Subject: Field robot for misting nursery beds

Hello,

We run misting and plant-protection rounds for tree nurseries. Walking the rows with a knapsack is slow and soaks the operator, so we want a four-wheeled field robot with two mist cannons. We would place 20 a year with our contractors. It should be a mid-priced machine: repairable, but no luxury.

It works outdoors in rain and its own mist, on grass and rutted soil, without tearing the turf when it turns. It must climb a 10% grass slope all day and reach 1.5 m/s when somebody leads it. All wheels should keep their grip when one stands on a 50 mm clod, and 100 mm stones must pass underneath. Our narrowest gate is 1.1 m. The trailer takes 1.6 m of length and 1.5 m of height, and its ramp 230 kg, with the can empty.

It must carry the 18 litre cans we already fill: body 168 x 312 x 400 mm, with a screw neck. A can should last 20 minutes with both cannons running, and the mist should carry about 5 m. Each cannon must aim on its own, 120 degrees either way from straight aft, and from 45 degrees down to straight up.

The supply is 48 V and the continuous rating 1,900 W. One charge must last through two cans, and one person must be able to swap the battery in the field.

It will drive by itself near staff. If it touches someone it must stop without pushing on, at any side. We also need a stop button, and spinning parts guarded to ISO 13857.

The maker is a sheet-metal and machine shop. There is no money for moulds or press tools, and no machine there can mill a whole frame.

Regards,
Operations, nursery services

**Design reasoning**

**What the ground asks**

I budget 190 kg dry, but my piece-by-piece sum is nearer 211 kg. Two flank edges, 1.4 m long and about 6 kg each with their hinges, and some 3 kg of mast housing are still to come, so I size for 226 kg plus 18 kg of liquid: 244 kg, or 2,394 N. A 10% slope takes 238 N and soft grass about 8% of the weight, 192 N. That is 430 N at the tyres.

Skid steering would be the simplest chassis, but it drags four tyres sideways in every turn and tears the turf. I steer the front wheels and drive the rear pair through a differential. A bought 1,000 W transaxle gives 45 Nm a wheel, so 90 / 0.2 = 450 N on 400 mm tyres. At 100 rpm it runs 2.1 m/s.

The steering servo must also turn the wheels at a standstill. With a quarter of the weight on each tyre, friction 0.7 and an assumed arm of 82 mm (the kingpin lies 70 mm inboard), each wheel needs about 34.3 Nm. With the wheels straight, the crank acts at 71 mm and the levers at 83 mm, which asks 59 Nm of the servo. At full lock the inner wheel's lever shrinks to 35 mm, and it is about 78 Nm. Both are above its 40 Nm rating and below its 80 Nm peak, the second so narrowly that full lock at a standstill has to be tested. It sits on the axle beam, so spring travel does not steer the wheels.

**Keeping four wheels down**

Two beam axles on sprung arms cannot twist against each other, so a clod under one wheel would unload another. Four independent corners would cure that with many more joints. Instead the front beam rocks on one 16 mm pin, 5 degrees each way. Over the 720 mm track that is 63 mm between the wheels. Notches in the swing arms stop it.

Each axle hangs on two trailing or leading arms of 25 x 30 steel bar with bought spring-dampers. A spring of 5 mm wire has a rate of about 10.4 N/mm. Squeezed 26 mm at ride height it carries 270 N, and about twice that at the bump stop. At the axles the four give 4 x 270 x 295 / 230 = 1,385 N, or 141 kg. Without some 70 kg of wheels and axles, 174 kg rests on them, about 333 N a spring, so the preload collars must go up about 6 mm.

**A frame this shop can hold true**

A folded tub would need large, accurate bends and would be hard to repair. I weld a frame of 30 x 30 x 3 steel tube. A damper pushes up on the top rail 105 mm beyond its brace; a jolt of 3 x 333 N gives 105 Nm and about 42 MPa. Nobody can mill the finished frame, so its rivet-nut holes are drilled after welding, through one jig for each face, and most panels get 6.5 mm holes for M5 screws. Panels are laser-cut, and folded where needed.

Two bulkheads and a belly plate close a bay for fuses, contactor and controllers. These sit on one plate that slides out behind a side door. The 13 kg battery slides in from the rear onto two guide pins and a floating plug. Two M6 screws hold its ears, so the plug bears no jolts.

**Where the can goes**

On the deck, 18 kg of liquid would stand high and be awkward to lift. Between the left wheels it stands 134 mm above the ground, and the 450 mm between the tyres takes its 312 mm length. The price is balance: 18 x 353 / 720 moves about 9 kg from the right wheels to the left. The cradle hangs from the payload rail and is bolted to the sill through slots, since both are weldments.

**Two cannons that cannot meet**

The pan axes stand 390 mm apart. A barrel sweeps 172 mm about its axis and an upright 212 mm: 384 mm together. Two uprights facing each other would clash, so stop pins end the pan just past 140 degrees either way from aft. Tilt runs from 60 degrees down to 140 over.

Worm gears would hold without power, but they bring backlash and block the middle of the joint. I use frameless torque motors on hollow shafts, 2.4 Nm rated. A cannon weighs about 7.5 kg. If its centre lies 120 mm off the pan axis, a 10% slope asks 7.5 x 9.81 x 0.12 x 0.1 = 0.9 Nm. The pan has a 5 Nm spring-applied brake. The barrel is balanced about its tilt axis and has none.

The liquid tube runs along both axes, with a swivel elbow below and a rotary union in the barrel's neck, so it never twists. The leads beside it hang in loops.

The arm's core is an L of 4 mm aluminium. A push of 100 N at the barrel, 380 mm up, puts 38 Nm into the bend. The 94 mm wide sheet alone would see about 150 MPa and sag badly, so two welded gussets carry the push past the bend.

Each barrel has a 300 W fan behind a laser-cut guard and a hollow-cone nozzle of 0.36 l/min. If a third of the shaft power (0.25 Nm at 10,000 rpm, 262 W) reaches the jet, air leaves the ring-shaped mouth at about 36 m/s. Shells, ducts and impellers are sintered nylon: 40 sets a year never repay a mould. Housings, shafts and caps are turned, and the two pedestals are milled from aluminium. The mast is welded from aluminium tube because its weight sits high.

**Touching people**

A rubber safety edge in front and another behind open their contacts in the stop circuit after 5 mm and then give 35 mm more. A tyre at full lock reaches 509 mm out from the middle, so each edge is 1,020 mm long; one of 760 mm would leave 129 mm of that tyre open. A push of 250 N at an end puts 106 Nm into the edge's 30 mm tube, about 43 MPa. The rear tube stands on two 8 mm plates screwed up under the frame, which keeps it below the stop button and sockets. At 0.3 m/s, braking at 2 m/s² takes 23 mm, and 20 ms of delay adds 6 mm. So the robot drives at 0.3 m/s when its lidar or sonars see anything within 1.5 m, and in reverse. Down a 10% slope the weight takes back 1 m/s² and the stop needs 45 + 6 = 51 mm, so down any slope of more than 3% the controller holds it to 0.2 m/s: 20 + 4 = 24 mm. At 3% a stop from 0.3 m/s still takes only 26 + 6 = 32 mm. It drives itself at 1 m/s on a free way; 2.1 m/s needs a hold-to-run remote. Each edge and the red button open the main contactor, which cuts every drive and lets the brakes close.

**Putting it together**

The frame is welded, drilled and coated. The axles are built on the bench and hung on it, then come electrics, panels, bumpers, cover, battery, rails and wheels. Cradle, pumps, deck, cannons and mast follow. A cannon lifts off whole once its plug, hose and four screws are undone. The foot shell slides off the pan board after four screws.

**Check against the brief**

- Gate 1.1 m: met as drawn, 1,026 mm over the front and rear edges' beams with their end plugs. To be checked with the flank edges: 60 mm deep, they make that 1,146 mm until they are folded.
- Length 1.6 m: met, 2 x 758 = 1,516 mm over the front and rear edges. Height 1.5 m: met, 1,338 mm.
- Mass 230 kg: to be weighed. The flank edges and the mast housing raise the estimates of 190 and 211 kg to 205 and 226 kg.
- 100 mm stones: met, 128 mm at ride height, and 111 mm under the cradle at full bump.
- 50 mm clod: met, 63 mm.
- 10% grass: to be tested, for torque, 430 of 450 N, and for grip in the wet. Speed: met, 2.1 m/s. Turf: to be tested.
- Can: it fits. The float switch stops the pumps with 0.9 l left, so 17.1 / 0.72 = 24 minutes; met.
- Mist to 5 m: I expect about 6 m; to be tested.
- Aim: met, 140 degrees either way, 60 down, and past vertical. Aimed level and inward, though, a cannon sprays its neighbour. The controller must cut that cannon's pump there, and I have to ask whether you can spare that sector.
- Power: 48 V met. Traction 1,000, fans 600, pumps 120, joints 100 and electronics, brakes and lamps about 100 make 1,920 W if all run at their ratings at once. The joints do so only while they turn, but traction is counted at the shaft and its losses come on top, so holding 1,900 W rests on the trim; to be measured. Steering adds 150 W in bursts. The vehicle controller trims traction whenever the average passes 1,900 W.
- Two cans a charge: about 960 W on level grass for 48 minutes is 770 of 1,200 Wh; met on paper there. Up 10% at 1 m/s all the way, 820 W plus 430 W for traction take 1,000 Wh before losses, so the charge on slopes has to be measured. Swap by one person: met, at 13 kg behind a hatch with four screws, with two more at its ears.
- Stop on touch: in front and behind to be tested, at the flanks missed. There the robot relies on low speed and its lidar, and the ends of the two beams stand out 67 mm past the straight wheels. Edges in the same stop circuit must also guard both flanks and those ends. They must fold away for the 1.1 m gate, and while they are folded only the hold-to-run remote may drive. Their hinges, and how the can is lifted past the left one, have to be worked out.
- Stop button: fitted, but missed for reach. It sits on the rear panel 216 mm above the ground, and ISO 13850 gives 0.6 to 1.7 m. Another must go on the mast, in the same circuit.
- Rain and mist: missed at the mast, whose shelves have no cover; the 12 V converter there has vent holes. The shelves need a gasketed sheet housing with the radio's antennas outside it, and the heat inside it has to be tested. Its size and its glands have to be worked out, since the leads loop about 50 mm outside the posts. Elsewhere to be tested.
- ISO 13857: the guard's 6 mm slots lie 20 mm from the blades, and the 11 mm ring at the mouth over 200 mm; met.
- Cost: not costed, so mid-priced isn't shown. The four joints are the dear part, chosen for the hollow shafts. Parts and shop hours have to be added up and set against your price limit, which I still have to ask for.

The flank edges, the mast housing and the mast's stop button are still missing from the model below. All three hold up its release.

design.py (build123d, millimetres) builds the pieces and their assembly, and ends with product, the parts list, where each made piece names the folder of its shop programs. Its other words: bodies: what moves as one, the first standing still; joins: how the copies of a body hold; joints: a tree, each at 0 in the pose drawn; stops: copies that meet at the end of a range; loops: pins that close a linkage; rolls: how it runs on the floor; springs: their two ends; cables: drawn only; order: each copy with the way it comes from, and how far; show: about six seconds of the product at work; along: threaded on before the wire is fixed; carries: the load of its use; yearly: how many are made in a year; spec: the ratings, loads, sizes and flows of such a product; drives: what moves each axis; tools: tool points with their payload. Part 1 of 6:

FILE: design.py
"""Four-wheeled field robot with two mist cannons. X points to its right, Y forward, Z up."""

import functools
from math import acos, atan2, cos, degrees, hypot, radians, sin, tan

from build123d import *


# Wheels; sizes along a wheel count outward from its middle plane
AXLE_Y, WHEEL_X, TYRE_R, TYRE_W, TYRE_WALL = 425, 360, 200, 172, 8
BEAD_R, BEAD_Z, RIM_R, RIM_T = 101.6, 68, 112, 3
TREAD_COUNT, TREAD_W, TREAD_DEPTH = 20, 3.6, 4
TYRE_SECTION = [(RIM_R, BEAD_Z), (126, 81), (144, TYRE_W / 2), (169, 78), (187.5, 58), (197.5, 30), (TYRE_R, 0)]
HUB_D, HUB_IN, HUB_SEAT, HUB_FACE, HUB_OUT, HUB_FLANGE_D = 58, -40, 12, 22, 32, 124
WHEEL_PCD, DISC_T = 100, 4  # four M10
WHEEL_BEARING, SPACER_BORE, AXLE_WASHER_T = (20, 47, 14), 20.3, 4  # 6204
GRIP, LEAD_IN = 0.02, 0.5  # interference of pressed bearing rings, and chamfer of seats
DUST_CAP_T, HUB_CAP_D, HUB_CAP_T, HUB_CAP_PCD, HUB_CAP_TURN = 6, 158, 2, 32, 2
HUB_SLOT, HUB_SLOT_R, TRIANGLE_R, TRIANGLE_W, TRIANGLE_T = (52, 8), 53, 72, 6, 3
KEY_W, KEY_L, KEYWAY_R = 6, 32, 12.8  # DIN 6885

# Frame of square tube
TUBE, TUBE_WALL, TUBE_R = 30, 3, 4
FRAME_X, FRAME_Y, FRAME_Z0, FRAME_Z1 = 152, 615, 144, 450
RAIL_X, END_Y, BAY_Y = FRAME_X - TUBE / 2, FRAME_Y - TUBE / 2, 150
LOW_Z, TOP_Z, MID_Z = FRAME_Z0 + TUBE / 2, FRAME_Z1 - TUBE / 2, (FRAME_Z0 + FRAME_Z1) / 2
BULKHEAD_Y, BULKHEAD_T, BELLY_Z, DRAIN_D = 145, 3, 150, 5
TRAY_X, TRAY_Z, TRAY_T, TRAY_Y, CLIP_Y = 84, 283, 2, (-612, -BULKHEAD_Y - BULKHEAD_T), (-440, -270)
BATTERY, BATTERY_LEADS, BATTERY_SOCKET, DOCK_NOSE, DOCK_PITCH = (160, 425, 130), (-16, 0, 16), 9, 20, 70
DOCK_Z, DOCK_GAP, DOCK_FLOAT, DOCK_COLLAR, CAGE_H = TRAY_Z + TRAY_T + BATTERY[2] / 2, 2, 1.5, 3, 6
GUIDE_X, GUIDE_D, GUIDE_L, GUIDE_STUD = 62, 10, 35, 14
LUG_X, LUG_Y, BATTERY_EAR, EAR_WAY = 100, -592, (110, 30), 2  # an ear's reach and height, and the room round it
ENTRY_H, REAR_ENTRY_Z, FRONT_ENTRY_Z = 16, 268, 400
MOTOR_LEADS = [(-96, 6), (-76, 7), (-54, 7), (-32, 7)]  # where each lead passes its bulkhead, and its diameter
PANEL_LEADS = [(22 + 7 * k, d) for k, d in enumerate((4, 5, 5, 5, 5, 5, 5, 4, 4))]
FRONT_LEADS = [(21.5 + 9 * k, d) for k, d in enumerate((4, 4, 6, 4, 4, 4))]
FLOOR_T, FLOOR_Y, FLOOR_SCREW_Y = 3, 133, 20
VENT_D, BRACE_RISE = 3.4, 220
BRACE_L = hypot(BRACE_RISE, BRACE_RISE)

# Suspension and rear axle
SWING_X, SWING_W, SWING_H, SWING_END, PIVOT_Y, DAMPER_Y = 120, 25, 30, 18, 195, 490
CLEVIS_W, CLEVIS_H, CLEVIS_T, CLEVIS_EYE = 40, 45, 5, 30
BUSH_D, SLEEVE_D, SLEEVE_L, PIVOT_HOLE = 20, 14, 29.6, 10.2
BUMP, DROOP = 5, 3
DAMPER_TOP = FRAME_Z1 - TUBE - CLEVIS_EYE
DAMPER_L, DAMPER_TUBE, SPRING_SEATS = DAMPER_TOP - LOW_Z, 140, (30, 45)
SPRING_D, SPRING_WIRE, SPRING_COILS, SPRING_FREE = 44, 5, 10, 182
SPRING_L = DAMPER_L - sum(SPRING_SEATS)
PAD_T, PAD_L, PAD_PITCH, PAD_X, AXLE_FOOT_T = 8, 76, 58, 70, 16
SWING_AXLE, SWING_L = AXLE_Y - PIVOT_Y, DAMPER_Y - PIVOT_Y
PAD_Z = LOW_Z + SWING_H / 2 - TYRE_R
TRANSAXLE_X, MOTOR_Y, MOTOR_TERMINALS = 312, 100, (-34, -18, -2, 14)
AXLE_TIP, KEY_Z = HUB_OUT - 1, (HUB_IN + HUB_SEAT) / 2

# Front axle and steering
BEAM, KINGPIN_X, KINGPIN_D, YOKE_T, YOKE_L, YOKE_W = 40, 290, 16, 8, 88, 32
BEAM_X, KNUCKLE_H, KING_BUSH_D, KING_FLANGE = KINGPIN_X - 38, 35.4, 20, 2
LEVER_T, LEVER_Z, LEVER_BACK, LEVER_IN = 8, -12, 88, 30
SERVO_BACK, SERVO_PLATE_T, SERVO_PITCH, SERVO_PCD = 50, 8, 84, 36
CRANK_R, CRANK_SPREAD, CRANK_RANGE = 70, 14, 32
BALL_W, ROD_END_NECK, TIE_AF = 12, 28, 14
TIE_DX, TIE_DY = KINGPIN_X - LEVER_IN - CRANK_SPREAD, SERVO_BACK + CRANK_R - LEVER_BACK
TIE_L = round(hypot(TIE_DX, TIE_DY) - 2 * ROD_END_NECK, 1)
STUB_ROOT, STUB_RELIEF = KINGPIN_X + BEAM / 2 - WHEEL_X, (9.6, HUB_SEAT - 0.5, HUB_SEAT + 2.5)  # diameter, from, to
SERVO_Z = BEAM / 2 + SERVO_PLATE_T
SERVO_NOSE = LEVER_Z + LEVER_T - SERVO_Z
ROCK, ROCKER_Z, ROCKER_L, NOTCH_L = 5, -BEAM, 45.4, 52  # the beam rocks on a pin under its middle; heights count from the wheels' axis
CHEEK_Y, CHEEK_T, ROCKER_THREAD, THRUST_X, THRUST_D, THRUST_SHANK, THRUST_PLAY = 25, 10, 12, 90, 24, 10, 0.3
SADDLE_Z = PAD_Z - SWING_H
NOTCH_DEPTH = round(PAD_Z - ROCKER_Z - BEAM / 2 / cos(radians(ROCK)) + (SWING_X + SWING_W / 2) * tan(radians(ROCK)), 1)

# Body panels
WALL_T, PANEL_T, PANEL_X, COVER_T, COVER_R = 1.5, 3, 155, 1.5, 2
PANEL_Y = FRAME_Y + PANEL_T
PANEL_SCREW_Z = (154, 249, 345, 440)
POST_SCREW_Z = (PANEL_SCREW_Z[0], MID_Z, PANEL_SCREW_Z[-1])
WALL_TOP_Y, WALL_SILL_Y, CRADLE_BOLT_Y = (-380, 0, 380), (-110, 110), (-65, 65)
DOOR_Y, DOOR_Z, DOOR_LAP, DOOR_SCREW_Z, BOLT_WAY_D = 133, (183, 385), 8, 75, 22
ARCH_Y, ARCH_Z = (285, 520), 262
COVER_X, FLANK_ANGLE, FENDER_ANGLE, FENDER_DROP = 159, 45, 76, 118
FENDER_TIP, FENDER_ROOT, WAIST = (558, 93), (236, 118), (240, 84)  # along Y, down the flank
FRONT_FLANK = [(470, 62), (250, 62), (200, WAIST[1])]  # cut back for the steered wheel
GRILLE_ANGLE, SLAT_PITCH, SLAT_GAP, SLATS = 41, 11, 6, 12
HATCH_X, HATCH_Z, HATCH_T, GASKET_T, HATCH_SCREW_Z = 122, (270, 432), 3, 3, (290, 408)
GASKET_FREE, HATCH_SPACER_D, CLEAT_PLAY = 4, 8, 0.5
HATCH_SCREW_X, RIB_X, RIB_SIZE, RIB_Z, RIB_CAP_H = 113, 88, (30, 114), 358, 12
CLEAT_X, CLEAT_Z, CLEAT_W, CLEAT_PITCH = 90, 258, 44, 26
LAMP_Z = (PANEL_SCREW_Z[0] + PANEL_SCREW_Z[1]) / 2
STOP_AT, BUTTONS_AT, SOCKETS_AT = (-92, 216), [(x, 242) for x in (-46, -11, 24)], [(x, 194) for x in (-48, -6, 36)]
OUTLET_AT = (-178, 33)  # along Y, down the flank
OUTLET_WAY, OUTLET_LANE, LEAD_HOLE, WAY_D = (OUTLET_AT[0], 404), -106, 10, 30
SONAR_AT = [(-70, 300), (70, 300)]
BUMPER_X, BUMPER_Z, BUMPER_L, BUMPER_STAND, BUMPER_BOLT_Z, BUMPER_WAY_D = 85, 212, 1020, 50, 27, 18  # it covers the tyres at full lock, and stands clear of them
EDGE_W, EDGE_H, EDGE_RAIL_H, EDGE_WALL, EDGE_BARB, EDGE_RAKE, EDGE_SCREW_X = 35, 60, 12, 2, 0.8, 20, (-470, -340, -170, 0, 170, 340, 470)
BRACKET_W, BRACKET_T, BRACKET_PITCH, REAR_WAY_Z = 60, 8, 40, 186  # the rear bumper's brackets, and the height at which its lead enters the panel
GLANDS_AT = [(-95, -105), (95, -105)] + [(x, 121) for x in (-78, -42, 42, 78)]
BUTTON_D, SOCKET_D, SOCKET_CAP_D = 16, 22, 38
PANEL_DEPTH = 20

# Payload rails: 30 x 30 profile, slot 8
RAIL_Z = FRAME_Z1 + COVER_T
RAIL_TOP, RAIL_L, RAIL_SCREW_Y = RAIL_Z + TUBE, 1030, (-455, -280, 0, 280, 455)
SLOT, RAIL_BORE = [(4, 15), (4, 12.5), (8.25, 12.5), (8.25, 9.75), (4.5, 6)], 6.8
RAIL_FACE = [(14, 15)] + SLOT + [(-x, y) for x, y in SLOT[::-1]] + [(-14, 15)]
RAIL_SECTION = [(x * c - y * s, x * s + y * c) for c, s in ((1, 0), (0, 1), (-1, 0), (0, -1)) for x, y in RAIL_FACE]

# Turret deck, pumps and middle shelf
SHEET_T = 3
DECK_X, DECK_TOP, DECK_FRONT, DECK_REAR, DECK_TOE, DECK_FOOT_X, DECK_GAP = 269, 627, -272, -542, -613, 115, 25
PLATE_T, PLATE_X, PLATE_Y, SINK_D = 5, 260, (-535, -355), 13.5
PLATE_SCREWS = [(245, -524), (50, -524), (50, -367), (112, -367)]
PUMP_Y, PUMP_PLATE_L, PUMP_BOLT_PITCH, PUMP_FEET, PUMP_D, PUMP_H = (-425, 20), 180, 150, (56, 45), 94, 74
SHELF_X, SHELF_Y, SHELF_TOP = 150, (-298, 268), DECK_TOP - SHEET_T
SHELF_SCREW, SHELF_WAYS = (110, -285), [(-100, -215), (100, -215), (-60, 240), (60, 240), (60, 20)]
LEG_Y, LEG_W, LEG_X, LEG_PITCH = 224, 78, 153, 36
BRIDGE_Y, BRIDGE_L, BRIDGE_X, BRIDGE_H, BRIDGE_LEAN, BRIDGE_SCREW = 126, 146, 88, 100, 77, (132, 50)
BRIDGE_STUD = (25, 26)  # along the bridge, and above its foot
BOX_W, BOX_H, BOX_WALL, BOX_CORNER, BOX_SCREW, BOX_SEAT, BOX_GLAND_Z, LID_H, LID_GAP, LID_GASKET = 130, 35, 3, 16, 57, 9, 17, 10, 2, 3
SPRAY_BOARD, SPRAY_HOLES, BOARD_T, SPACER_H = (96, 60), (43, 25), 1.6, 15
SPRAY_PLUGS = {"supply": (30, 1), "bus": (-30, 1), "level": (-30, -1), "pump 2": (0, -1), "pump 1": (30, -1)}  # each faces its gland: place across, front or aft
TWIN_D, TWIN_PITCH = 3, 4  # the pumps' red and black wires

# Pedestals and cannons
PAN_X, PAN_Y, PEDESTAL_Z = 195, -445, DECK_TOP + PLATE_T
PEDESTAL_X, PEDESTAL_W, PEDESTAL_H, PEDESTAL_R, STEP_X, STEP_H = (-61, 157), 120, 76, 15, 70, 59
PEDESTAL_WALL, POCKET_R, POCKET_H, WELL_D, WELL_H, PASSAGE_D = 8, 35, 51, 80, 60, 30
PEDESTAL_SCREWS, PEDESTAL_THREAD = [(x, y) for x in (-48, 144) for y in (-47, 47)], 14
POCKET_DRAIN_D, POCKET_DRAIN_X, LOOP_Z = 18, (0, 100), 14  # under the elbow and under the socket; the leads' height over the floor
HOSE_D, LINE_D, PUSH_IN = 12, 8, 16  # push-in fittings for tubes 12 x 9 and 8 x 5, and their depth
PORT_Z, CONNECTOR_X, CONNECTOR, CONNECTOR_PITCH, CONNECTOR_PLUG_L = 30, 96, (24, 26, 20), 34, 35
POSE = {"left": (-62, -29), "right": (-95, -40)}  # pan from straight aft toward the right, barrel above level
PAN_RANGE, TILT_RANGE = 140, (-60, 140)  # the left upright stops short of the right one's sweep

# Joint actuator; the pan's is longer by its brake. Heights count from the output face
FLANGE_D, FLANGE_T, FLANGE_PCD, SHAFT_BORE, SHAFT_L, SHAFT_THREAD = 76, 8, 60, 24, 81, 32
SEAL, FRONT_BEARING, REAR_BEARING = (45, 55, 7), (40, 52, 7), (35, 47, 7)
NOSE_D, NOSE_Z, FRONT_BEARING_Z, MOUNT_Z, STACK_Z, HOUSING_END = 78, 9, 17, 19, (33, 55), 64
HOUSING_D, HOUSING_PCD, STATOR_D, AIR_GAP_D, ROTOR_BORE = 102, 94, 85, 55.5, 38
END_CAP_T, RING_NUT_H, STOP_R, STOP_PIN_D, STOP_GROOVE, STOP_DEPTH, STOP_OVER = 5, 10, 33, 5, 6, 4.5, 3
PAN_TRACK, TILT_TRACK = ((low - STOP_OVER, high + STOP_OVER) for low, high in ((-PAN_RANGE, PAN_RANGE), TILT_RANGE))  # the stop pin's track ends just past the range
SHIM_T, THIN_GRIP, BRAKE_L, BRAKE_DISC = 0.3, 0.015, 20, (61, 67, 70)  # disc: diameter, from, to
BRAKE_D, BRAKE_PCD, BRAKE_THREAD, BRAKE_HUB = 84, 70, 9, (46, 42, 76)  # hub: diameter, flats, top
DRIVER_D, DRIVER_HOLE, DRIVER_PCD, LEAD_R, LEAD_D, LEAD_SEAL_D = 84, 28, 74, 35, 4, 12
LEAD_ANGLE, MOTOR_PLUG_R, WIRE_D = 60, 31, 1.3  # the motor's lead leaves on one side, the brake's on the other
DRIVER_Z, BUS_PLUG = HOUSING_END + END_CAP_T + SPACER_H, (-38, 10)
SEAL_END, RING_NUT_Z = FRONT_BEARING_Z - 0.5, HOUSING_END + REAR_BEARING[2]
ROTOR_Z, SHAFT_RELIEF = (STACK_Z[0] - 1, STACK_Z[1] + 1), (29.8, RING_NUT_Z - 0.5, RING_NUT_Z + 2.5)  # diameter, from, to
ENCODER_RING, ENCODER_Z, NUT_D, NUT_FLATS = (36, 52, 6), RING_NUT_Z + 5, 46, 41
SENSOR_R = ENCODER_RING[1] / 2 + 3  # beside the ring, where its field turns between 43 and 93 mT

# Arm; heights count from the underside of its core
ARM_Z, ARM_R, SHELL_T, FOOT_H, TILT_Z = 716, 60, 3, 125, 380
FACE_Y, SEAM_Y, BACK_Y, BACK_R, HEEL_R, JOG_Y, JOG_Z, SPLIT_Z = 107, 119, 212, 50, 38, 76, 29, 110
CHANNEL_W, CHANNEL_Z, COLLAR_D = 64, (130, 318), 112
SEAM_GAP = 0.8
LAP, LAP_T, LAP_PLAY, LIP_Z = 5, 1.3, 0.3, JOG_Z + 9  # each seam has a lip behind it
FOOT_SEAL, FOOT_SEAL_Y, FOOT_SEAL_L, FOOT_SLIDE = 3, 109, 108, 18
CORE_T, CORE_Y, CORE_R, CORE_W = 4, 113, 56, 94
CORE_WINDOW, GUSSET_X, GUSSET_H = ((-20, 20), (66, 120)), (54, 44.5), 100
FOOT_SCREWS = [(-36, 74), (36, 74), (-33, 98), (33, 98)]
FACE_SCREW_X, COVER_SCREW_Z, FACE_SCREW_Z = 24, (160, 223), 271
COVER_SCREWS, FACE_SCREWS = ([(x, z) for x in (-FACE_SCREW_X, FACE_SCREW_X) for z in rows] for rows in (COVER_SCREW_Z, [FACE_SCREW_Z]))
HEEL_SCREWS = [(-32, 96), (32, 96)]
TILT_FACE_Y, SEAT_H = CORE_Y + CORE_T - MOUNT_Z, ARM_Z + CORE_T - MOUNT_Z - PEDESTAL_Z
TRUNNION_D, TRUNNION_T, TRUNNION_LIP, NECK_D, NECK_FLARE = 82, 14, 3, 100, (8, 56, 86)  # flare: wider by, from, to
TILT_LANES, LANE_R = [(66, 4), (93, 3), (116, 3)], 9.5  # CAN and the fan's two cores lie round the tube: angle and diameter
UNION_D, UNION_L, WAIST_D, WAIST_L, SWIVEL_Y = 14, 38, 12, 9, (39, 84)
COUPLING_X, COUPLING_Y, COUPLING_Z, FAN_SOCKET_L, FAN_PLUG_L = 9, 139, 191, 30, 16

# Barrel; places count along it from the tilt axis toward the mouth
SEAMS, SEAM_W, MOUTH_S, INTAKE_S, MOUTH_R, LIP_R = (-66, 18, 101), 4, 159, -114, 49.5, 16
BARREL_R = (82, 81, 80, 79)
DUCT_R, POD_R, POD_S, BULKHEAD_S, BODY_S = 64, 39, (-68, 122), (-46, -42), (-72, 109)
GUARD_S, GUARD_T, GUARD_PCD, NOSE_PCD = -109.5, 2, 140, 116
GUARD_SLOT, GUARD_RIB, GUARD_SPOKE, GUARD_SPOKES, GUARD_RINGS = 6, 2.5, 3.5, 12, 5
FAN_L, FAN_PCD, BLADES, VANES, ESC_S, ESC_PITCH = 41, 30, 9, 6, 40, 58
BLADE_TWIST, COOLING_PCD, COOLING_S = 42, 58, 75
CAP_S, WELL_S, NOZZLE_WELL, NOZZLE_D = 142, 130, 34, 29
WELL_T, NOZZLE_TAIL, HOLDER_FLAT, NOZZLE_SEAT, NOZZLE_THREAD, NOZZLE_AF, ORIFICE_D = 4, 26, 7, 135, (10, 8), 14, 0.7
FAN_FACE, IMPELLER_PCD, IMPELLER_BORE, BALANCE_PCD = BULKHEAD_S[0] - FAN_L, 22, 8, 42

# Mast
MAST_X, MAST_Y, MAST_TOP, MAST_FOOT_T, MAST_BOLT_Y = 162, (290, 451), 1106, 6, 35
MAST_MID, MAST_SHELVES, TAB_DROP = sum(MAST_Y) / 2, (624, 768, 858, 922), 18
SHELF_PLAY, SHELF_SHIM = 2, 20
STAND_H, STAND_X, STAND_Y, STAND_SCREW_X, SCREEN_ANGLE, VESA = 122, (-68, 78), 60, 52, 52, 75
LIDAR_D, LIDAR_BASE, LIDAR_WINDOW, LIDAR_H = 120, 32, 58, 110
SCREEN = (244, 160, 18)
SCREEN_DROP = 68
MAST_POST_Z = (RAIL_TOP + MAST_FOOT_T, MAST_TOP - TUBE)
MAST_SPAN = MAST_Y[1] - MAST_Y[0]

# Cased units: length, width, height, and where the middle stands on the floor or on a mast shelf
EAR, EAR_T, HEADER_ROWS, HEADER_H = 7, 3, (-28, 0, 28), 6
PLUG_L, PLUG_NOSE, PLUGS = 10, 5, {"Signal plug": (16, 12), "Power plug": (22, 14), "Multiway plug": (90, 22), "Battery plug": (50, 24)}
PLUGGED = {"Traction controller": "Signal plug", "Converter 24 V": "Power plug", "Computer": "Signal plug", "Vehicle controller": "Multiway plug"}
STUD_D, STUD_H, STUD_PITCH, STUD_Y, SIGNAL_AT, SUPPLY_STUD_X = 6, 10, 22, -25, [(-64, 25), (-22, 25)], 30
FUSE_STUDS, STUD_PAD, BOOT = {"battery": (13, 0), "main": (-13, -15), "branch": (-13, 15)}, (16, 3), (22, 22)  # 30 apart; diameters and heights
UNITS = {
    "Traction controller": ((150, 100, 55), (-32, -70)), "Contactor": ((44, 44, 58), (86, -100)), "Fuse holder": ((50, 60, 22), (82, -34)),
    "Converter 24 V": ((96, 74, 40), (-62, 72)), "Vehicle controller": ((96, 86, 36), (62, 72)),
    "Computer": ((232, 150, 72), (0, 0)), "Converter 12 V": ((190, 100, 60), (-26, -36)), "Radio": ((226, 70, 25), (0, -56)),
    "Lidar interface": ((84, 46, 136), (-84, -68)), "Terminal strip": ((120, 36, 30), (52, -70)),
}
SHELF_UNITS = [["Computer"], ["Converter 12 V"], ["Radio"], ["Lidar interface", "Terminal strip"]]
FLOOR_UNITS = list(UNITS)[:5]

# Canister and cradle
CRADLE_Y, CRADLE_Z, CRADLE_X, STAY_D, STAY_WALL, STAY_R, STAY_Y, STAY_KNEE = -5, 131, -445, 16, 2.5, 40, 178, 335
STAY_X, STAY_Z, STAY_END = CRADLE_X + STAY_D / 2, RAIL_TOP + SHEET_T + STAY_D / 2, -124
POST_X, HANGER_BOLT, CRADLE_PLAY = (-268, -224), 28, 3
CROSS_L, CROSS_H, CROSS_WINDOW, CROSS_BAR, CROSS_SCREW_Z = 372, 172, (132, 49), 22, (212, 290)
TANK, TANK_AT, TANK_R, TANK_NECK = (168, 312, 400), (-353, -16), 26, (42, -78)
TANK_BANDS, BAND_SIZE, LEVEL_LEAD = (232, 312), (230, 18), (0, 16)
STRAINER_Z, FLOAT_Z = (4, 12), (14, 28)  # over the can's underside

RIVET_NUT, RIVET_GRIP = {4: (6, 10), 5: (7, 11), 6: (9, 13)}, 4.5  # by thread: hole and length; where the thread begins
CLEAR = {3: 3.4, 4: 4.5, 5: 5.5, 6: 6.6, 8: 9, 10: 11, 12: 12.5}
WIDE, WELD_PLAY = {5: 6.5, 6: 8}, 2  # holes and slots for screws that go into a weldment
WASHERS = {"Washer ISO7089 M6": (6.4, 12, 1.6), "Washer DIN7349 M6": (6.4, 17, 3)}  # the thick one bridges a wide slot
PITCH = {3: 0.5, 4: 0.7, 5: 0.8, 6: 1, 8: 1.25, 10: 1.5, 12: 1.75}
X, Y, Z = Vector(1, 0, 0), Vector(0, 1, 0), Vector(0, 0, 1)
CUT, KEEP = Mode.SUBTRACT, Mode.INTERSECT
SIDES = (-1, 1)


# Features. Each adds to the part that is being built, or cuts it.

def ring(pcd, count, first=0):
    """Points on a pitch circle."""
    return [(pcd / 2 * cos(radians(first + k * 360 / count)), pcd / 2 * sin(radians(first + k * 360 / count))) for k in range(count)]


def corners(x, y):
    return [(i * x, j * y) for i in SIDES for j in SIDES]


def outline(points):
    """A sketch through points; a third number rounds that corner."""
    with BuildSketch() as sketch:
        with BuildLine():
            Polyline(*[p[:2] for p in points], close=True)
        make_face()
        for x, y, r in (p for p in points if len(p) > 2 and p[2]):
            fillet(sketch.vertices().sort_by_distance((x, y, 0))[0], r)
    return sketch.sketch


def raise_sketch(sketch, span, plane=Plane.XY, mode=Mode.ADD):
    extrude(plane.offset(span[0]) * sketch, amount=span[1] - span[0], dir=plane.z_dir, mode=mode)


def slab(points, span, plane=Plane.XY, mode=Mode.ADD):
    raise_sketch(outline(points), span, plane, mode)


def block(x, y, z, r=0, plane=Plane.XY, mode=Mode.ADD):
    slab([(x[0], y[0], r), (x[1], y[0], r), (x[1], y[1], r), (x[0], y[1], r)], z, plane, mode)


def rounds(d, span, spots=((0, 0),), plane=Plane.XY, mode=Mode.ADD):
    with BuildSketch() as sketch:
        with Locations(*spots):
            Circle(d / 2)
    raise_sketch(sketch.sketch, span, plane, mode)


def holes(d, span, spots=((0, 0),), plane=Plane.XY):
    rounds(d, span, spots, plane, CUT)


def slotted_holes(d, play, span, spots=((0, 0),), plane=Plane.XY, turn=0):
    """Holes drawn out by play each way, along the plane's X or turned from it."""
    with BuildSketch() as sketch:
        with Locations(*spots):
            SlotCenterToCenter(2 * play, d, rotation=turn)
    raise_sketch(sketch.sketch, span, plane, CUT)


def blind_threads(d, mouth, depth, spots=((0, 0),), plane=Plane.XY):
    """Tapped holes from mouth to mouth + depth, drilled three pitches deeper."""
    holes(d, sorted((mouth, mouth + depth)), spots, plane)
    holes(d - PITCH[d], sorted((mouth, mouth + depth + 3 * PITCH[d] * depth / abs(depth))), spots, plane)


def hexagon(flats, span, mode=Mode.ADD):
    slab(ring(flats / cos(radians(30)), 6), span, mode=mode)


def turned(profile, plane=Plane.XY, mode=Mode.ADD):
    """Revolves a profile of (radius, height) about the plane's normal."""
    section = Plane(plane.origin, plane.x_dir, -plane.y_dir)
    revolve(section * outline(profile), Axis(plane.origin, plane.z_dir), mode=mode)


def box_tube(size, span, plane=Plane.XY):
    for half, r, mode in ((size / 2, TUBE_R, Mode.ADD), (size / 2 - TUBE_WALL, TUBE_R - TUBE_WALL, CUT)):
        block((-half, half), (-half, half), span, r, plane, mode)


def bend(sheet, a, b, angle, t, r=None):
    """Bends the sheet that lies on a plane along a-b, up for a positive angle; the flange lies left of a-b.
    Gives the flange's plane: X along the bend from its middle, Y away from it."""
    r, (a, b) = r or t, (sheet.from_local_coords(p) for p in (a, b))
    start = Plane((a + b) / 2, b - a, sheet.z_dir)
    axis = Axis(start.from_local_coords((0, 0, t + r if angle > 0 else -r)), start.x_dir * (1 if angle > 0 else -1))
    half = (b - a).length / 2
    revolve(Plane(start.origin, start.x_dir, -start.y_dir) * outline([(-half, 0), (half, 0), (half, t), (-half, t)]), axis, abs(angle))
    turn = lambda v: v.rotate(Axis((0, 0, 0), axis.direction), abs(angle))
    return Plane(axis.position + turn(start.origin - axis.position), start.x_dir, turn(start.z_dir))


def flange(sheet, a, b, angle, length, t, corner=0):
    """A bend with a plain flat of that length beyond it."""
    plane, half = bend(sheet, a, b, angle, t), hypot(b[0] - a[0], b[1] - a[1]) / 2
    slab([(-half, 0), (half, 0), (half, length, corner), (-half, length, corner)], (0, t), plane)
    return plane


ALONG_X = Plane.YZ  # spots are (y, z), spans run along x
ALONG_Y = Plane((0, 0, 0), Z, Y)  # spots are (z, x), spans run along y
BEHIND = Plane.XZ  # spots are (x, z), spans run along -y


# Wheels


def tyre_face(inset):
    with BuildSketch() as sketch:
        with BuildLine():
            side = [((r - 138) * (1 - inset / 62) + 138 if r > 138 else r, z * (1 - 2 * inset / TYRE_W)) for r, z in TYRE_SECTION]
            skin = Spline(*side, *[(r, -z) for r, z in side[-2::-1]])
            Polyline(skin @ 1, (BEAD_R, -side[0][1]), (BEAD_R, side[0][1]), skin @ 0)
        make_face()
    return sketch.sketch, skin


def tread_groove(skin, stations):
    """A vee groove along the tyre's skin, through (place across it from 0 to 1, degrees round it)."""
    points, normals = [], []
    for across, angle in stations:
        p, t = skin @ across, skin % across
        points.append(Vector(p.X, 0, p.Y).rotate(Axis.Z, angle))
        normals.append(Vector(-t.Y, 0, t.X).rotate(Axis.Z, angle))
    sections = []
    for k, (p, n) in enumerate(zip(points, normals)):
        side = (points[min(k + 1, len(points) - 1)] - points[max(k - 1, 0)]).cross(n).normalized() * TREAD_W
        sections.append(Wire.make_polygon([p - n * TREAD_DEPTH, p + n * TREAD_DEPTH + side, p + n * TREAD_DEPTH - side]))
    return Solid.make_loft(sections)


def make_tyre():
    face, skin = tyre_face(0)
    half = [(0.14, 0), (0.19, -0.4), (0.24, 0), (0.29, 1.4), (0.34, 4), (0.39, 7.8), (0.445, 11.8), (0.5, 13.5)]
    short = [(s, a - 180 / TREAD_COUNT) for s, a in half[:5]]
    grooves = [tread_groove(skin, g) for g in (half + [(1 - s, a) for s, a in half[-2::-1]], short, [(1 - s, a) for s, a in short])]
    with BuildPart() as tyre:
        revolve(Plane.XZ * face, Axis.Z)
        add([g.rotate(Axis.Z, (k + 0.1) * 360 / TREAD_COUNT) for g in grooves for k in range(TREAD_COUNT)], mode=CUT)
        revolve(Plane.XZ * tyre_face(TYRE_WALL)[0], Axis.Z, mode=CUT)
    return tyre.part


def make_rim():
    """Pressed 8 inch rim with a dropped well and a flat disc."""
    outer = [(RIM_R, BEAD_Z + 4, 1.5), (RIM_R, BEAD_Z), (BEAD_R, BEAD_Z), (BEAD_R, 52), (88, 44)]
    inner = [(88 - RIM_T, 46, 4), (BEAD_R - RIM_T, 54, 4), (BEAD_R - RIM_T, BEAD_Z + 4, 3)]
    flip = lambda points: [(p[0], -p[1], *p[2:]) for p in points[::-1]]
    with BuildPart() as rim:
        turned(outer + flip(outer) + flip(inner) + inner)
        turned([(RIM_R - 7, BEAD_Z + 3), (RIM_R - 2, BEAD_Z + 3), (RIM_R - 2, BEAD_Z + 6.5, 2.2), (RIM_R - 7, BEAD_Z + 6.5, 2.2)])  # rolled edge
        top = HUB_FACE + DISC_T
        turned([(HUB_D / 2 + 0.1, HUB_FACE), (72, HUB_FACE), (78, 8), (86, 8), (86, 12), (81, 12), (75, top, 6), (HUB_D / 2 + 0.1, top)])
        holes(CLEAR[10], (HUB_FACE, top), ring(WHEEL_PCD, 4, 45))
        rounds(7, (0, 26), plane=Plane((93, 0, 48.5), Y, (-0.25, 0, 1)))  # valve
    return rim.part


def make_hub_cap():
    with BuildPart() as cap:
        rounds(HUB_CAP_D, (0, HUB_CAP_T))
        with BuildSketch() as slots:
            with PolarLocations(HUB_SLOT_R, 3, 60):
                SlotOverall(*HUB_SLOT, rotation=90)
        raise_sketch(slots.sketch, (0, HUB_CAP_T), mode=CUT)
        holes(CLEAR[4], (0, HUB_CAP_T), ring(HUB_CAP_PCD, 3))
    return cap.part


def make_hub_triangle():
    """A raised frame, bonded to the hub cap."""
    with BuildPart() as frame:
        slab([(*p, 6) for p in ring(2 * TRIANGLE_R, 3)], (0, TRIANGLE_T))
        slab([(*p, 3) for p in ring(2 * (TRIANGLE_R - 2 * TRIANGLE_W), 3)], (0, TRIANGLE_T), mode=CUT)
    return frame.part


# Body panels

def flank_plane(side):
    """The underside of the cover's flank: X runs along the robot, Y down the slope."""
    a = radians(FLANK_ANGLE)
    return Plane((side * (COVER_X + COVER_R * sin(a)), 0, -COVER_R * (1 - cos(a))), (0, -side, 0), (side * sin(a), 0, cos(a)))


def make_cover():
    """One folded sheet: the top, two sloping flanks and two rear fenders that tuck in."""
    (tip, tip_v), (root, root_v) = FENDER_TIP, FENDER_ROOT
    half = hypot(tip - root, root_v - tip_v) / 2
    with BuildPart() as cover:
        block((-COVER_X, COVER_X), (-PANEL_Y + 2, PANEL_Y - 2), (0, COVER_T))
        for side in SIDES:
            flank = bend(Plane.XY, (side * COVER_X, side * (PANEL_Y - 2)), (side * COVER_X, -side * (PANEL_Y - 2)), -FLANK_ANGLE, COVER_T, COVER_R)
            rear, front = [(PANEL_Y - 2, 0), FENDER_TIP, FENDER_ROOT, WAIST], [(PANEL_Y - 2, 0), *FRONT_FLANK]
            slab([(side * u, v) for u, v in rear] + [(-side * u, v) for u, v in front[::-1]], (0, COVER_T), flank)
            fender = bend(flank, *[(side * root, root_v), (side * tip, tip_v)][::side], -FENDER_ANGLE, COVER_T, COVER_R)
            shape = [(-half, 0), (half, 0), (half + 46, FENDER_DROP, 3), (half - 128, FENDER_DROP - 12, 20), (-half, 42, 10)]
            slab([(side * p[0], *p[1:]) for p in shape], (0, COVER_T), fender)
        holes(WIDE[5], (0, COVER_T), [(s * RAIL_X, y) for s in SIDES for y in RAIL_SCREW_Y])
        holes(BUTTON_D + 0.3, (0, COVER_T), GLANDS_AT)
        holes(SOCKET_D + 0.3, (0, COVER_T), [OUTLET_AT], flank_plane(-1))
    return cover.part


def grille(side):
    """A slatted triangle that closes a fender's end, on a strip that the end panel's screws hold."""
    low, high, tip, reach = 290, 446, 384, 80
    middle = (low + high) / 2
    with BuildPart() as part:
        block(sorted((side * (HATCH_X + 5), side * PANEL_X)), (low, high), (0, COVER_T))
        holes(CLEAR[5], (0, COVER_T), [(side * RAIL_X, z) for z in PANEL_SCREW_Z[2:]])
        edge = [(side * PANEL_X, high), (side * PANEL_X, low)][::side]
        wing = bend(Plane.XY, *edge, -GRILLE_ANGLE, COVER_T, COVER_R)
        at = lambda z, v: (side * (middle - z), v)
        slab([at(low, 0), at(low, 3), at(tip, reach), at(high, 3), at(high, 0)], (0, COVER_T), wing)
        for z in (tip + (k - 7) * SLAT_PITCH + SLAT_PITCH / 2 - 4 for k in range(SLATS)):
            width = lambda h: reach * min((h - low) / (tip - low), (high - h) / (high - tip)) - 4
            z0, z1 = z - SLAT_GAP / 2, z + SLAT_GAP / 2
            slab([at(z0, 7), at(z0, max(width(z0), 10)), at(z1, max(width(z1), 10)), at(z1, 7)], (0, COVER_T), wing, CUT)
    return part.part


def make_grille_left():
    return grille(-1)


def make_grille_right():
    return grille(1)


WALL_SCREWS = [(y, TOP_Z) for y in WALL_TOP_Y] + [(y, LOW_Z) for y in WALL_SILL_Y] + [(s * END_Y, z) for s in SIDES for z in POST_SCREW_Z]
PANEL_SCREWS = [(s * RAIL_X, z) for s in SIDES for z in PANEL_SCREW_Z] + [(0, PANEL_SCREW_Z[0]), (0, PANEL_SCREW_Z[-1])]
HATCH_SCREWS = [(s * HATCH_SCREW_X, z) for s in SIDES for z in HATCH_SCREW_Z]


DOOR_SCREWS = [(y, MID_Z + z) for y, z in corners(BAY_Y, DOOR_SCREW_Z)]


def side_wall():
    arch = [(ARCH_Y[0], FRAME_Z0), (ARCH_Y[0], ARCH_Z, 25), (ARCH_Y[1], ARCH_Z, 25), (ARCH_Y[1], FRAME_Z0), (FRAME_Y, FRAME_Z0), (FRAME_Y, FRAME_Z1 - 1)]
    slab(arch + [(-p[0], *p[1:]) for p in arch[::-1]], (0, WALL_T))
    holes(WIDE[5], (0, WALL_T), WALL_SCREWS)
    holes(BOLT_WAY_D, (0, WALL_T), [(s * y, z) for s in SIDES for y, z in ((PIVOT_Y, LOW_Z), (DAMPER_Y, DAMPER_TOP))])  # the suspension's bolts come out here


def make_side_wall_left():
    with BuildPart() as wall:
        side_wall()
        holes(WIDE[6], (0, WALL_T), [(y, LOW_Z) for y in CRADLE_BOLT_Y])
        holes(LEAD_HOLE, (0, WALL_T), [(-OUTLET_WAY[0], OUTLET_WAY[1])])
    return wall.part


def make_side_wall_right():
    with BuildPart() as wall:
        side_wall()
        block((-DOOR_Y, DOOR_Y), DOOR_Z, (0, WALL_T), 4, mode=CUT)
        holes(WIDE[5], (0, WALL_T), DOOR_SCREWS)
    return wall.part


def make_service_door():
    """Behind it lie the fuses and the drive electrics, which slide out on their plate."""
    with BuildPart() as door:
        block((-BAY_Y - TUBE / 2, BAY_Y + TUBE / 2), (DOOR_Z[0] - DOOR_LAP, DOOR_Z[1] + DOOR_LAP), (0, WALL_T), 6)
        holes(WIDE[5], (0, WALL_T), DOOR_SCREWS)
    return door.part


def end_panel():
    block((-PANEL_X, PANEL_X), (FRAME_Z0, FRAME_Z1 - 0.5), (0, PANEL_T), 3)
    holes(WIDE[5], (0, PANEL_T), PANEL_SCREWS)
    holes(8, (0, PANEL_T), [(s * RAIL_X, LAMP_Z) for s in SIDES])


def make_rear_panel():
    with BuildPart() as panel:
        end_panel()
        block((-TRAY_X, TRAY_X), (TRAY_Z, FRAME_Z1 - TUBE), (0, PANEL_T), 3, mode=CUT)
        reach, half = BATTERY_EAR[0] + EAR_WAY, BATTERY_EAR[1] / 2 + EAR_WAY
        block((-reach, reach), (DOCK_Z - half, DOCK_Z + half), (0, PANEL_T), 3, mode=CUT)  # for the battery's ears
        holes(SOCKET_D + 0.3, (0, PANEL_T), [STOP_AT, *SOCKETS_AT])  # 22.3 to IEC 60947-5-1
        holes(BUTTON_D + 0.3, (0, PANEL_T), BUTTONS_AT)
        holes(LEAD_HOLE, (0, PANEL_T), [(-BUMPER_X, REAR_WAY_Z)])
        nut_holes("Rear panel")
    return panel.part


def make_front_panel():
    with BuildPart() as panel:
        end_panel()
        holes(SOCKET_D + 0.3, (0, PANEL_T), SONAR_AT)
        nut_holes("Front panel")
        holes(LEAD_HOLE, (0, PANEL_T), [(-BUMPER_X, BUMPER_Z)])
    return panel.part


def hatch_blank(t, hole):
    with BuildPart() as blank:
        block((-HATCH_X, HATCH_X), HATCH_Z, (0, t), 4)
        holes(hole, (0, t), HATCH_SCREWS)
    return blank.part


def make_hatch():
    return hatch_blank(HATCH_T, CLEAR[4])


def make_hatch_gasket():
    """Spacers at the screws let it be squeezed by a quarter."""
    return hatch_blank(GASKET_FREE, HATCH_SPACER_D + 0.5)


def make_hatch_rib():
    with BuildPart() as rib:
        block((-RIB_SIZE[0] / 2, RIB_SIZE[0] / 2), (-RIB_SIZE[1] / 2, RIB_SIZE[1] / 2), (0, HATCH_T), 4)
        holes(6, (0, HATCH_T), [(0, 10 - RIB_SIZE[1] / 2)])
    return rib.part


def make_hatch_rib_cap():
    with BuildPart() as cap:
        block((-RIB_SIZE[0] / 2, RIB_SIZE[0] / 2), (RIB_SIZE[1] / 2 - RIB_CAP_H, RIB_SIZE[1] / 2), (0, HATCH_T), 4)
    return cap.part


def make_hatch_cleat():
    """Carries the hatch's lower edge while its screws go in; the battery slides out over it."""
    ledge, gap = HATCH_Z[0] - CLEAT_Z - 0.3, HATCH_T + GASKET_FREE + CLEAT_PLAY
    with BuildPart() as cleat:
        slab([(-7, 0), (ledge, 0), (ledge, gap), (ledge + 7, gap), (ledge + 13, gap + 4), (ledge + 13, 20, 4), (6, 20, 4), (6, 6), (-7, 6, 2)], (-CLEAT_W / 2, CLEAT_W / 2), ALONG_X)
        holes(CLEAR[4], (0, 6), [(k * CLEAT_PITCH / 2, 0) for k in SIDES])
    return cleat.part


def make_payload_rail():
    with BuildPart() as rail:
        slab(RAIL_SECTION, (-RAIL_L / 2, RAIL_L / 2), BEHIND)
        holes(RAIL_BORE, (-RAIL_L / 2, RAIL_L / 2), plane=BEHIND)
        holes(CLEAR[5], (-TUBE / 2, TUBE / 2), [(0, y) for y in RAIL_SCREW_Y])
        holes(9, (11, TUBE / 2), [(0, y) for y in RAIL_SCREW_Y])
    return rail.part


# Turret deck

DECK_BOLTS = [(RAIL_X, PUMP_Y[0] + k * PUMP_BOLT_PITCH / 2) for k in SIDES]


def make_deck_foot():
    # A plate welded under the skirt, since so deep a C strikes the brake's punch
    with BuildPart() as plate:
        slab([(DECK_FOOT_X, DECK_TOE, 3), (DECK_X, DECK_TOE), (DECK_X, DECK_FRONT), (DECK_FOOT_X, DECK_FRONT, 3)], (0, SHEET_T))
        holes(CLEAR[6], (0, SHEET_T), DECK_BOLTS)
    return plate.part


def deck_bracket(side):
    """A skirt with a raked rear edge, and half of the deck."""
    t, z0, z1 = SHEET_T, RAIL_TOP + 2 * SHEET_T, DECK_TOP - 2 * SHEET_T
    skirt = Plane((side * DECK_X, 0, 0), (0, -side, 0), (-side, 0, 0))
    at = lambda y, z: (-side * y, z)
    with BuildPart() as bracket:
        slab([at(DECK_FRONT, z0), at(DECK_TOE, z0), at(DECK_REAR, z1), at(DECK_FRONT, z1)], (0, t), skirt)
        flange(skirt, *[at(DECK_FRONT, z1), at(DECK_REAR, z1)][::side], 90, DECK_X - DECK_GAP - 2 * t, t, 3)
        holes(14, (z1, DECK_TOP), [(side * x, y) for x, y in DECK_BOLTS])  # for the driver
        holes(14, (z1, DECK_TOP), [p for p in PEDESTAL_BOLTS if p[0] * side > 0])  # a cannon comes off by itself
        holes(POCKET_DRAIN_D + 4, (z1, DECK_TOP), [p for p in POCKET_DRAINS if p[0] * side > 0])
        nut_holes("Deck right" if side > 0 else "Deck left")
        holes(CLEAR[5], (z1, DECK_TOP), [(side * SHELF_SCREW[0], SHELF_SCREW[1])])
    return bracket.part


def make_deck_left():
    return deck_bracket(-1)


def make_deck_right():
    return deck_bracket(1)


DECK_SCREWS = [(s * x, y) for s in SIDES for x, y in PLATE_SCREWS]
CONNECTOR_SCREWS = [(k * CONNECTOR_PITCH / 2, 0) for k in SIDES]
PEDESTAL_BOLTS = [(s * (PAN_X - x), PAN_Y + y) for s in SIDES for x, y in PEDESTAL_SCREWS]
POCKET_DRAINS = [(s * (PAN_X - x), PAN_Y) for s in SIDES for x in POCKET_DRAIN_X]


def make_deck_plate():
    with BuildPart() as plate:
        block((-PLATE_X, PLATE_X), PLATE_Y, (0, PLATE_T), 10)
        holes(CLEAR[6], (0, PLATE_T), DECK_SCREWS)
        holes(POCKET_DRAIN_D, (0, PLATE_T), POCKET_DRAINS)  # a weep shows under the deck; a pump's whole flow runs out of one hole 4 deep
        with Locations(*[Pos(x, y) * Rot(180, 0, 0) for x, y in PEDESTAL_BOLTS]):
            CounterSinkHole(CLEAR[6] / 2, SINK_D / 2, PLATE_T, 90)
    return plate.part


def pedestal(side):
    """side: which way its low step lies from the pan axis."""
    across = lambda a, b: sorted((side * a, side * b))
    (x0, x1), half, wall = PEDESTAL_X, PEDESTAL_W / 2, PEDESTAL_WALL
    seat, r = SEAT_H, FLANGE_D / 2 + 0.05
    with BuildPart() as part:
        block(across(x0, x1), (-half, half), (0, PEDESTAL_H), PEDESTAL_R)
        block(across(STEP_X, x1), (-half, half), (STEP_H, PEDESTAL_H), mode=CUT)
        block(across(x0 + wall, x1 - wall), (wall - half, half - wall), (0, POCKET_H), POCKET_R, mode=CUT)
        holes(WELL_D, (0, WELL_H))
        turned([(0, seat), (r, seat), (r, PEDESTAL_H - LEAD_IN), (r + LEAD_IN, PEDESTAL_H), (0, PEDESTAL_H)], mode=CUT)
        holes(PASSAGE_D, (0, seat))
        holes(CLEAR[4], (0, seat), FLANGE_SCREWS)
        holes(STOP_PIN_D + 0.2, (0, seat), [(STOP_R, 0)])
        blind_threads(6, 0, PEDESTAL_THREAD, [(side * x, y) for x, y in PEDESTAL_SCREWS])
        holes(BUTTON_D, (half - wall - 1, half), [(PORT_Z, 0)], ALONG_Y)  # M16 x 1.5
        holes(BUTTON_D, (POCKET_H, STEP_H), [(side * CONNECTOR_X, 0)])
        holes(4, (POCKET_H, STEP_H), [(side * CONNECTOR_X + x, y) for x, y in CONNECTOR_SCREWS])
    return part.part


def make_pedestal_left():
    return pedestal(1)


def make_pedestal_right():
    return pedestal(-1)


def make_pump_plate():
    with BuildPart() as plate:
        block((-FRAME_X, FRAME_X), (-PUMP_PLATE_L / 2, PUMP_PLATE_L / 2), (0, SHEET_T), 6)
        holes(CLEAR[6], (0, SHEET_T), corners(RAIL_X, PUMP_BOLT_PITCH / 2))
        nut_holes("Pump plate")
    return plate.part


BRIDGE_SCREWS = [(x, BRIDGE_Y + y) for x, y in corners(*BRIDGE_SCREW)]
LEG_SCREWS = [(s * (LEG_X - 24), LEG_Y + k * LEG_PITCH / 2) for s in SIDES for k in SIDES]


def make_middle_shelf():
    with BuildPart() as shelf:
        block((-SHELF_X, SHELF_X), SHELF_Y, (0, SHEET_T), 6)
        nut_holes("Middle shelf")
        holes(12, (0, SHEET_T), [(s * (RAIL_X - 2), LEG_Y) for s in SIDES])  # for the driver
        holes(CLEAR[5], (0, SHEET_T), LEG_SCREWS)
        holes(WAY_D, (0, SHEET_T), SHELF_WAYS)
    return shelf.part


def make_shelf_leg():
    t, height = SHEET_T, SHELF_TOP - SHEET_T - RAIL_TOP
    web = Plane((LEG_X, 0, 0), -Y, -X)
    with BuildPart() as leg:
        block((-LEG_W / 2, LEG_W / 2), (2 * t, height - 2 * t), (0, t), plane=web)
        flange(web, (-LEG_W / 2, height - 2 * t), (LEG_W / 2, height - 2 * t), 90, 32, t, 3)
        flange(web, (LEG_W / 2, 2 * t), (-LEG_W / 2, 2 * t), 90, 24, t, 3)
        holes(CLEAR[6], (0, t), [(RAIL_X, 0)])
        holes(12, (height - t, height), [(RAIL_X - 2, 0)])  # for the driver
        nut_holes("Shelf leg")
    return leg.part


def bridge_stud(side):
    """On the outer face of a leg: Z points out of it."""
    lean, (y, z) = radians(BRIDGE_LEAN), BRIDGE_STUD
    x = BRIDGE_X + 2 * SHEET_T * tan(lean / 2) + (BRIDGE_H - z) / tan(lean)
    return Plane((side * x, y, z), Y, (side * sin(lean), 0, cos(lean)))


def make_board_bridge():
    """A hat of sheet that lifts the spray box clear of the hoses."""
    t, half, lean = SHEET_T, BRIDGE_L / 2, radians(BRIDGE_LEAN)
    top = Plane.XY.offset(BRIDGE_H - t)
    slope = (BRIDGE_H - t - 3 * t * (1 - cos(lean))) / sin(lean)
    with BuildPart() as bridge:
        block((-BRIDGE_X, BRIDGE_X), (-half, half), (0, t), plane=top)
        for s in SIDES:
            leg = flange(top, (s * BRIDGE_X, s * half), (s * BRIDGE_X, -s * half), -BRIDGE_LEAN, slope, t)
            flange(leg, (-half, slope), (half, slope), BRIDGE_LEAN, 25, t, 3)
            holes(CLEAR[4], (-t, 0), plane=bridge_stud(s))
        holes(CLEAR[5], (0, t), corners(*BRIDGE_SCREW))
        holes(CLEAR[4], (0, t), BOX_SCREWS, top)
    return bridge.part


# The spray board's sealed box

BOX_SCREWS = corners(BOX_SCREW, BOX_SCREW)
BOX_GLANDS = {name: Plane((x, side * BOX_W / 2, BOX_GLAND_Z), X, Y * side) for name, (x, side) in SPRAY_PLUGS.items()}

def box_shell(span, room):
    """The box's outline, hollow over the room's heights but for a post in each corner."""
    half, inner, post = BOX_W / 2, BOX_W / 2 - BOX_WALL, BOX_W / 2 - BOX_CORNER
    block((-half, half), (-half, half), span, 6)
    side = [(inner, -post), (inner, post), (post, post, 6)]
    slab([(p[0] * c - p[1] * s, p[0] * s + p[1] * c, *p[2:]) for c, s in ((1, 0), (0, 1), (-1, 0), (0, -1)) for p in side], room, mode=CUT)


def make_spray_box():
    with BuildPart() as box:
        box_shell((0, BOX_H), (BOX_WALL, BOX_H))
        rounds(8, (BOX_WALL, BOX_SEAT), corners(*SPRAY_HOLES))
        holes(3, (BOX_WALL, BOX_SEAT), corners(*SPRAY_HOLES))
        for span in ((0, 10), (BOX_H - 12, BOX_H)):
            holes(4, span, BOX_SCREWS)
        for wall in BOX_GLANDS.values():
            holes(BUTTON_D + 0.3, (-BOX_WALL, 0), plane=wall)
    return box.part


def make_box_lid():
    """Its four bosses stop on the box when the gasket is squeezed by a third."""
    top = BOX_H + LID_H
    with BuildPart() as lid:
        box_shell((BOX_H + LID_GAP, top), (BOX_H + LID_GAP, top - BOX_WALL))
        rounds(8, (BOX_H, BOX_H + LID_GAP), BOX_SCREWS)
        holes(CLEAR[4], (BOX_H, top), BOX_SCREWS)
    return lid.part


def make_box_gasket():
    span = (BOX_H + LID_GAP - LID_GASKET, BOX_H + LID_GAP)
    with BuildPart() as gasket:
        box_shell(span, span)
        holes(8.5, span, BOX_SCREWS)
    return gasket.part


def make_gland_insert():
    """It seals a gland round a pump's two wires."""
    with BuildPart() as insert:
        rounds(10.6, (12, 24))
        holes(TWIN_D, (12, 24), ring(TWIN_PITCH, 2))
    return insert.part


# Arm shells

def upright(inset, y, back=0):
    """The upright's round-topped outline, run along y; back rounds its far edge."""
    r = ARM_R - inset
    with BuildPart() as body:
        with BuildSketch() as sketch:
            with Locations((TILT_Z - 250, 0)):
                SlotCenterToCenter(500, 2 * r)
        raise_sketch(sketch.sketch, y, ALONG_Y)
        if back:
            fillet(body.faces().sort_by(Axis.Y)[-1 if back > 0 else 0].edges(), abs(back))
    return body.part


@functools.cache
def arm_back(inset):
    """The swelling back of the upright, with its rounded heel and the two cheeks that reach under the foot."""
    with BuildPart() as body:
        add(upright(inset, (JOG_Y - 1, BACK_Y - inset), BACK_R - inset))
        slab([(JOG_Y - 1, inset), (BACK_Y + 1 - inset, inset, HEEL_R - inset), (BACK_Y + 1 - inset, 2 * TILT_Z), (JOG_Y - 1, 2 * TILT_Z)], (-2 * ARM_R, 2 * ARM_R), ALONG_X, KEEP)
    return body.part


def cover_posts(spots):
    """Posts from the back wall to the core, each with a hole for an M4 insert."""
    start = CORE_Y + CORE_T
    with BuildPart() as posts:
        rounds(11, (start, BACK_Y), spots, Plane((0, 0, 0), -X, Y))
        add(arm_back(1), mode=KEEP)
        holes(5, (start, start + 10), spots, Plane((0, 0, 0), -X, Y))
    return posts.part


def cover_lap(play):
    """The inner half of the back's wall just above the split: the lower cover's lip, or with play its rebate."""
    with BuildPart() as lap:
        add(arm_back(SHELL_T - LAP_T - play))
        add(arm_back(SHELL_T + play), mode=CUT)
        block((-ARM_R, ARM_R), (SEAM_Y + LAP + LAP_PLAY - play, BACK_Y), (SPLIT_Z, SPLIT_Z + LAP + play), mode=KEEP)
    return lap.part


def make_upper_cover():
    with BuildPart() as cover:
        add(arm_back(0))
        add(arm_back(SHELL_T), mode=CUT)
        block((-ARM_R - 1, ARM_R + 1), (SEAM_Y + SEAM_GAP, BACK_Y + 1), (SPLIT_Z + LAP_PLAY, 2 * TILT_Z), mode=KEEP)
        add(upright(SHELL_T - LAP_T - LAP_PLAY, (SEAM_Y, SEAM_Y + LAP + LAP_PLAY)), mode=CUT)
        add(cover_lap(LAP_PLAY), mode=CUT)
        add(cover_posts(COVER_SCREWS))
    return cover.part


def make_lower_cover():
    y, z, jog = SEAM_Y + SEAM_GAP, JOG_Z - SEAM_GAP, JOG_Y + SEAM_GAP
    with BuildPart() as cover:
        add(arm_back(0))
        add(arm_back(SHELL_T), mode=CUT)
        slab([(jog, -1), (BACK_Y + 1, -1), (BACK_Y + 1, SPLIT_Z), (y, SPLIT_Z), (y, z, 8), (jog, z)], (-ARM_R - 1, ARM_R + 1), ALONG_X, KEEP)
        block((-CORE_W / 2 - 5, CORE_W / 2 + 5), (JOG_Y, CORE_Y + CORE_T + 1), (-1, 10), mode=CUT)
        rebate = ARM_R - SHELL_T + LAP_T + LAP_PLAY
        block((-rebate, rebate), (SEAM_Y - 1, SEAM_Y + LAP + LAP_PLAY), (LIP_Z - LAP_PLAY, SPLIT_Z), mode=CUT)
        add(cover_lap(0))
        add(cover_posts(HEEL_SCREWS))
        holes(8, (-1, SHELL_T + 1), [(0, COUPLING_Y)])  # a weep from the tube's union runs out here
    return cover.part


def foot(inset):
    r = ARM_R - inset
    with BuildPart() as body:
        rounds(2 * r, (-1, FOOT_H - inset))
        block((-r, r), (0, SEAM_Y + 20), (-1, FOOT_H - inset))
        if not inset:
            fillet(body.faces().sort_by(Axis.Z)[-1].edges(), 2.5)
    return body.part
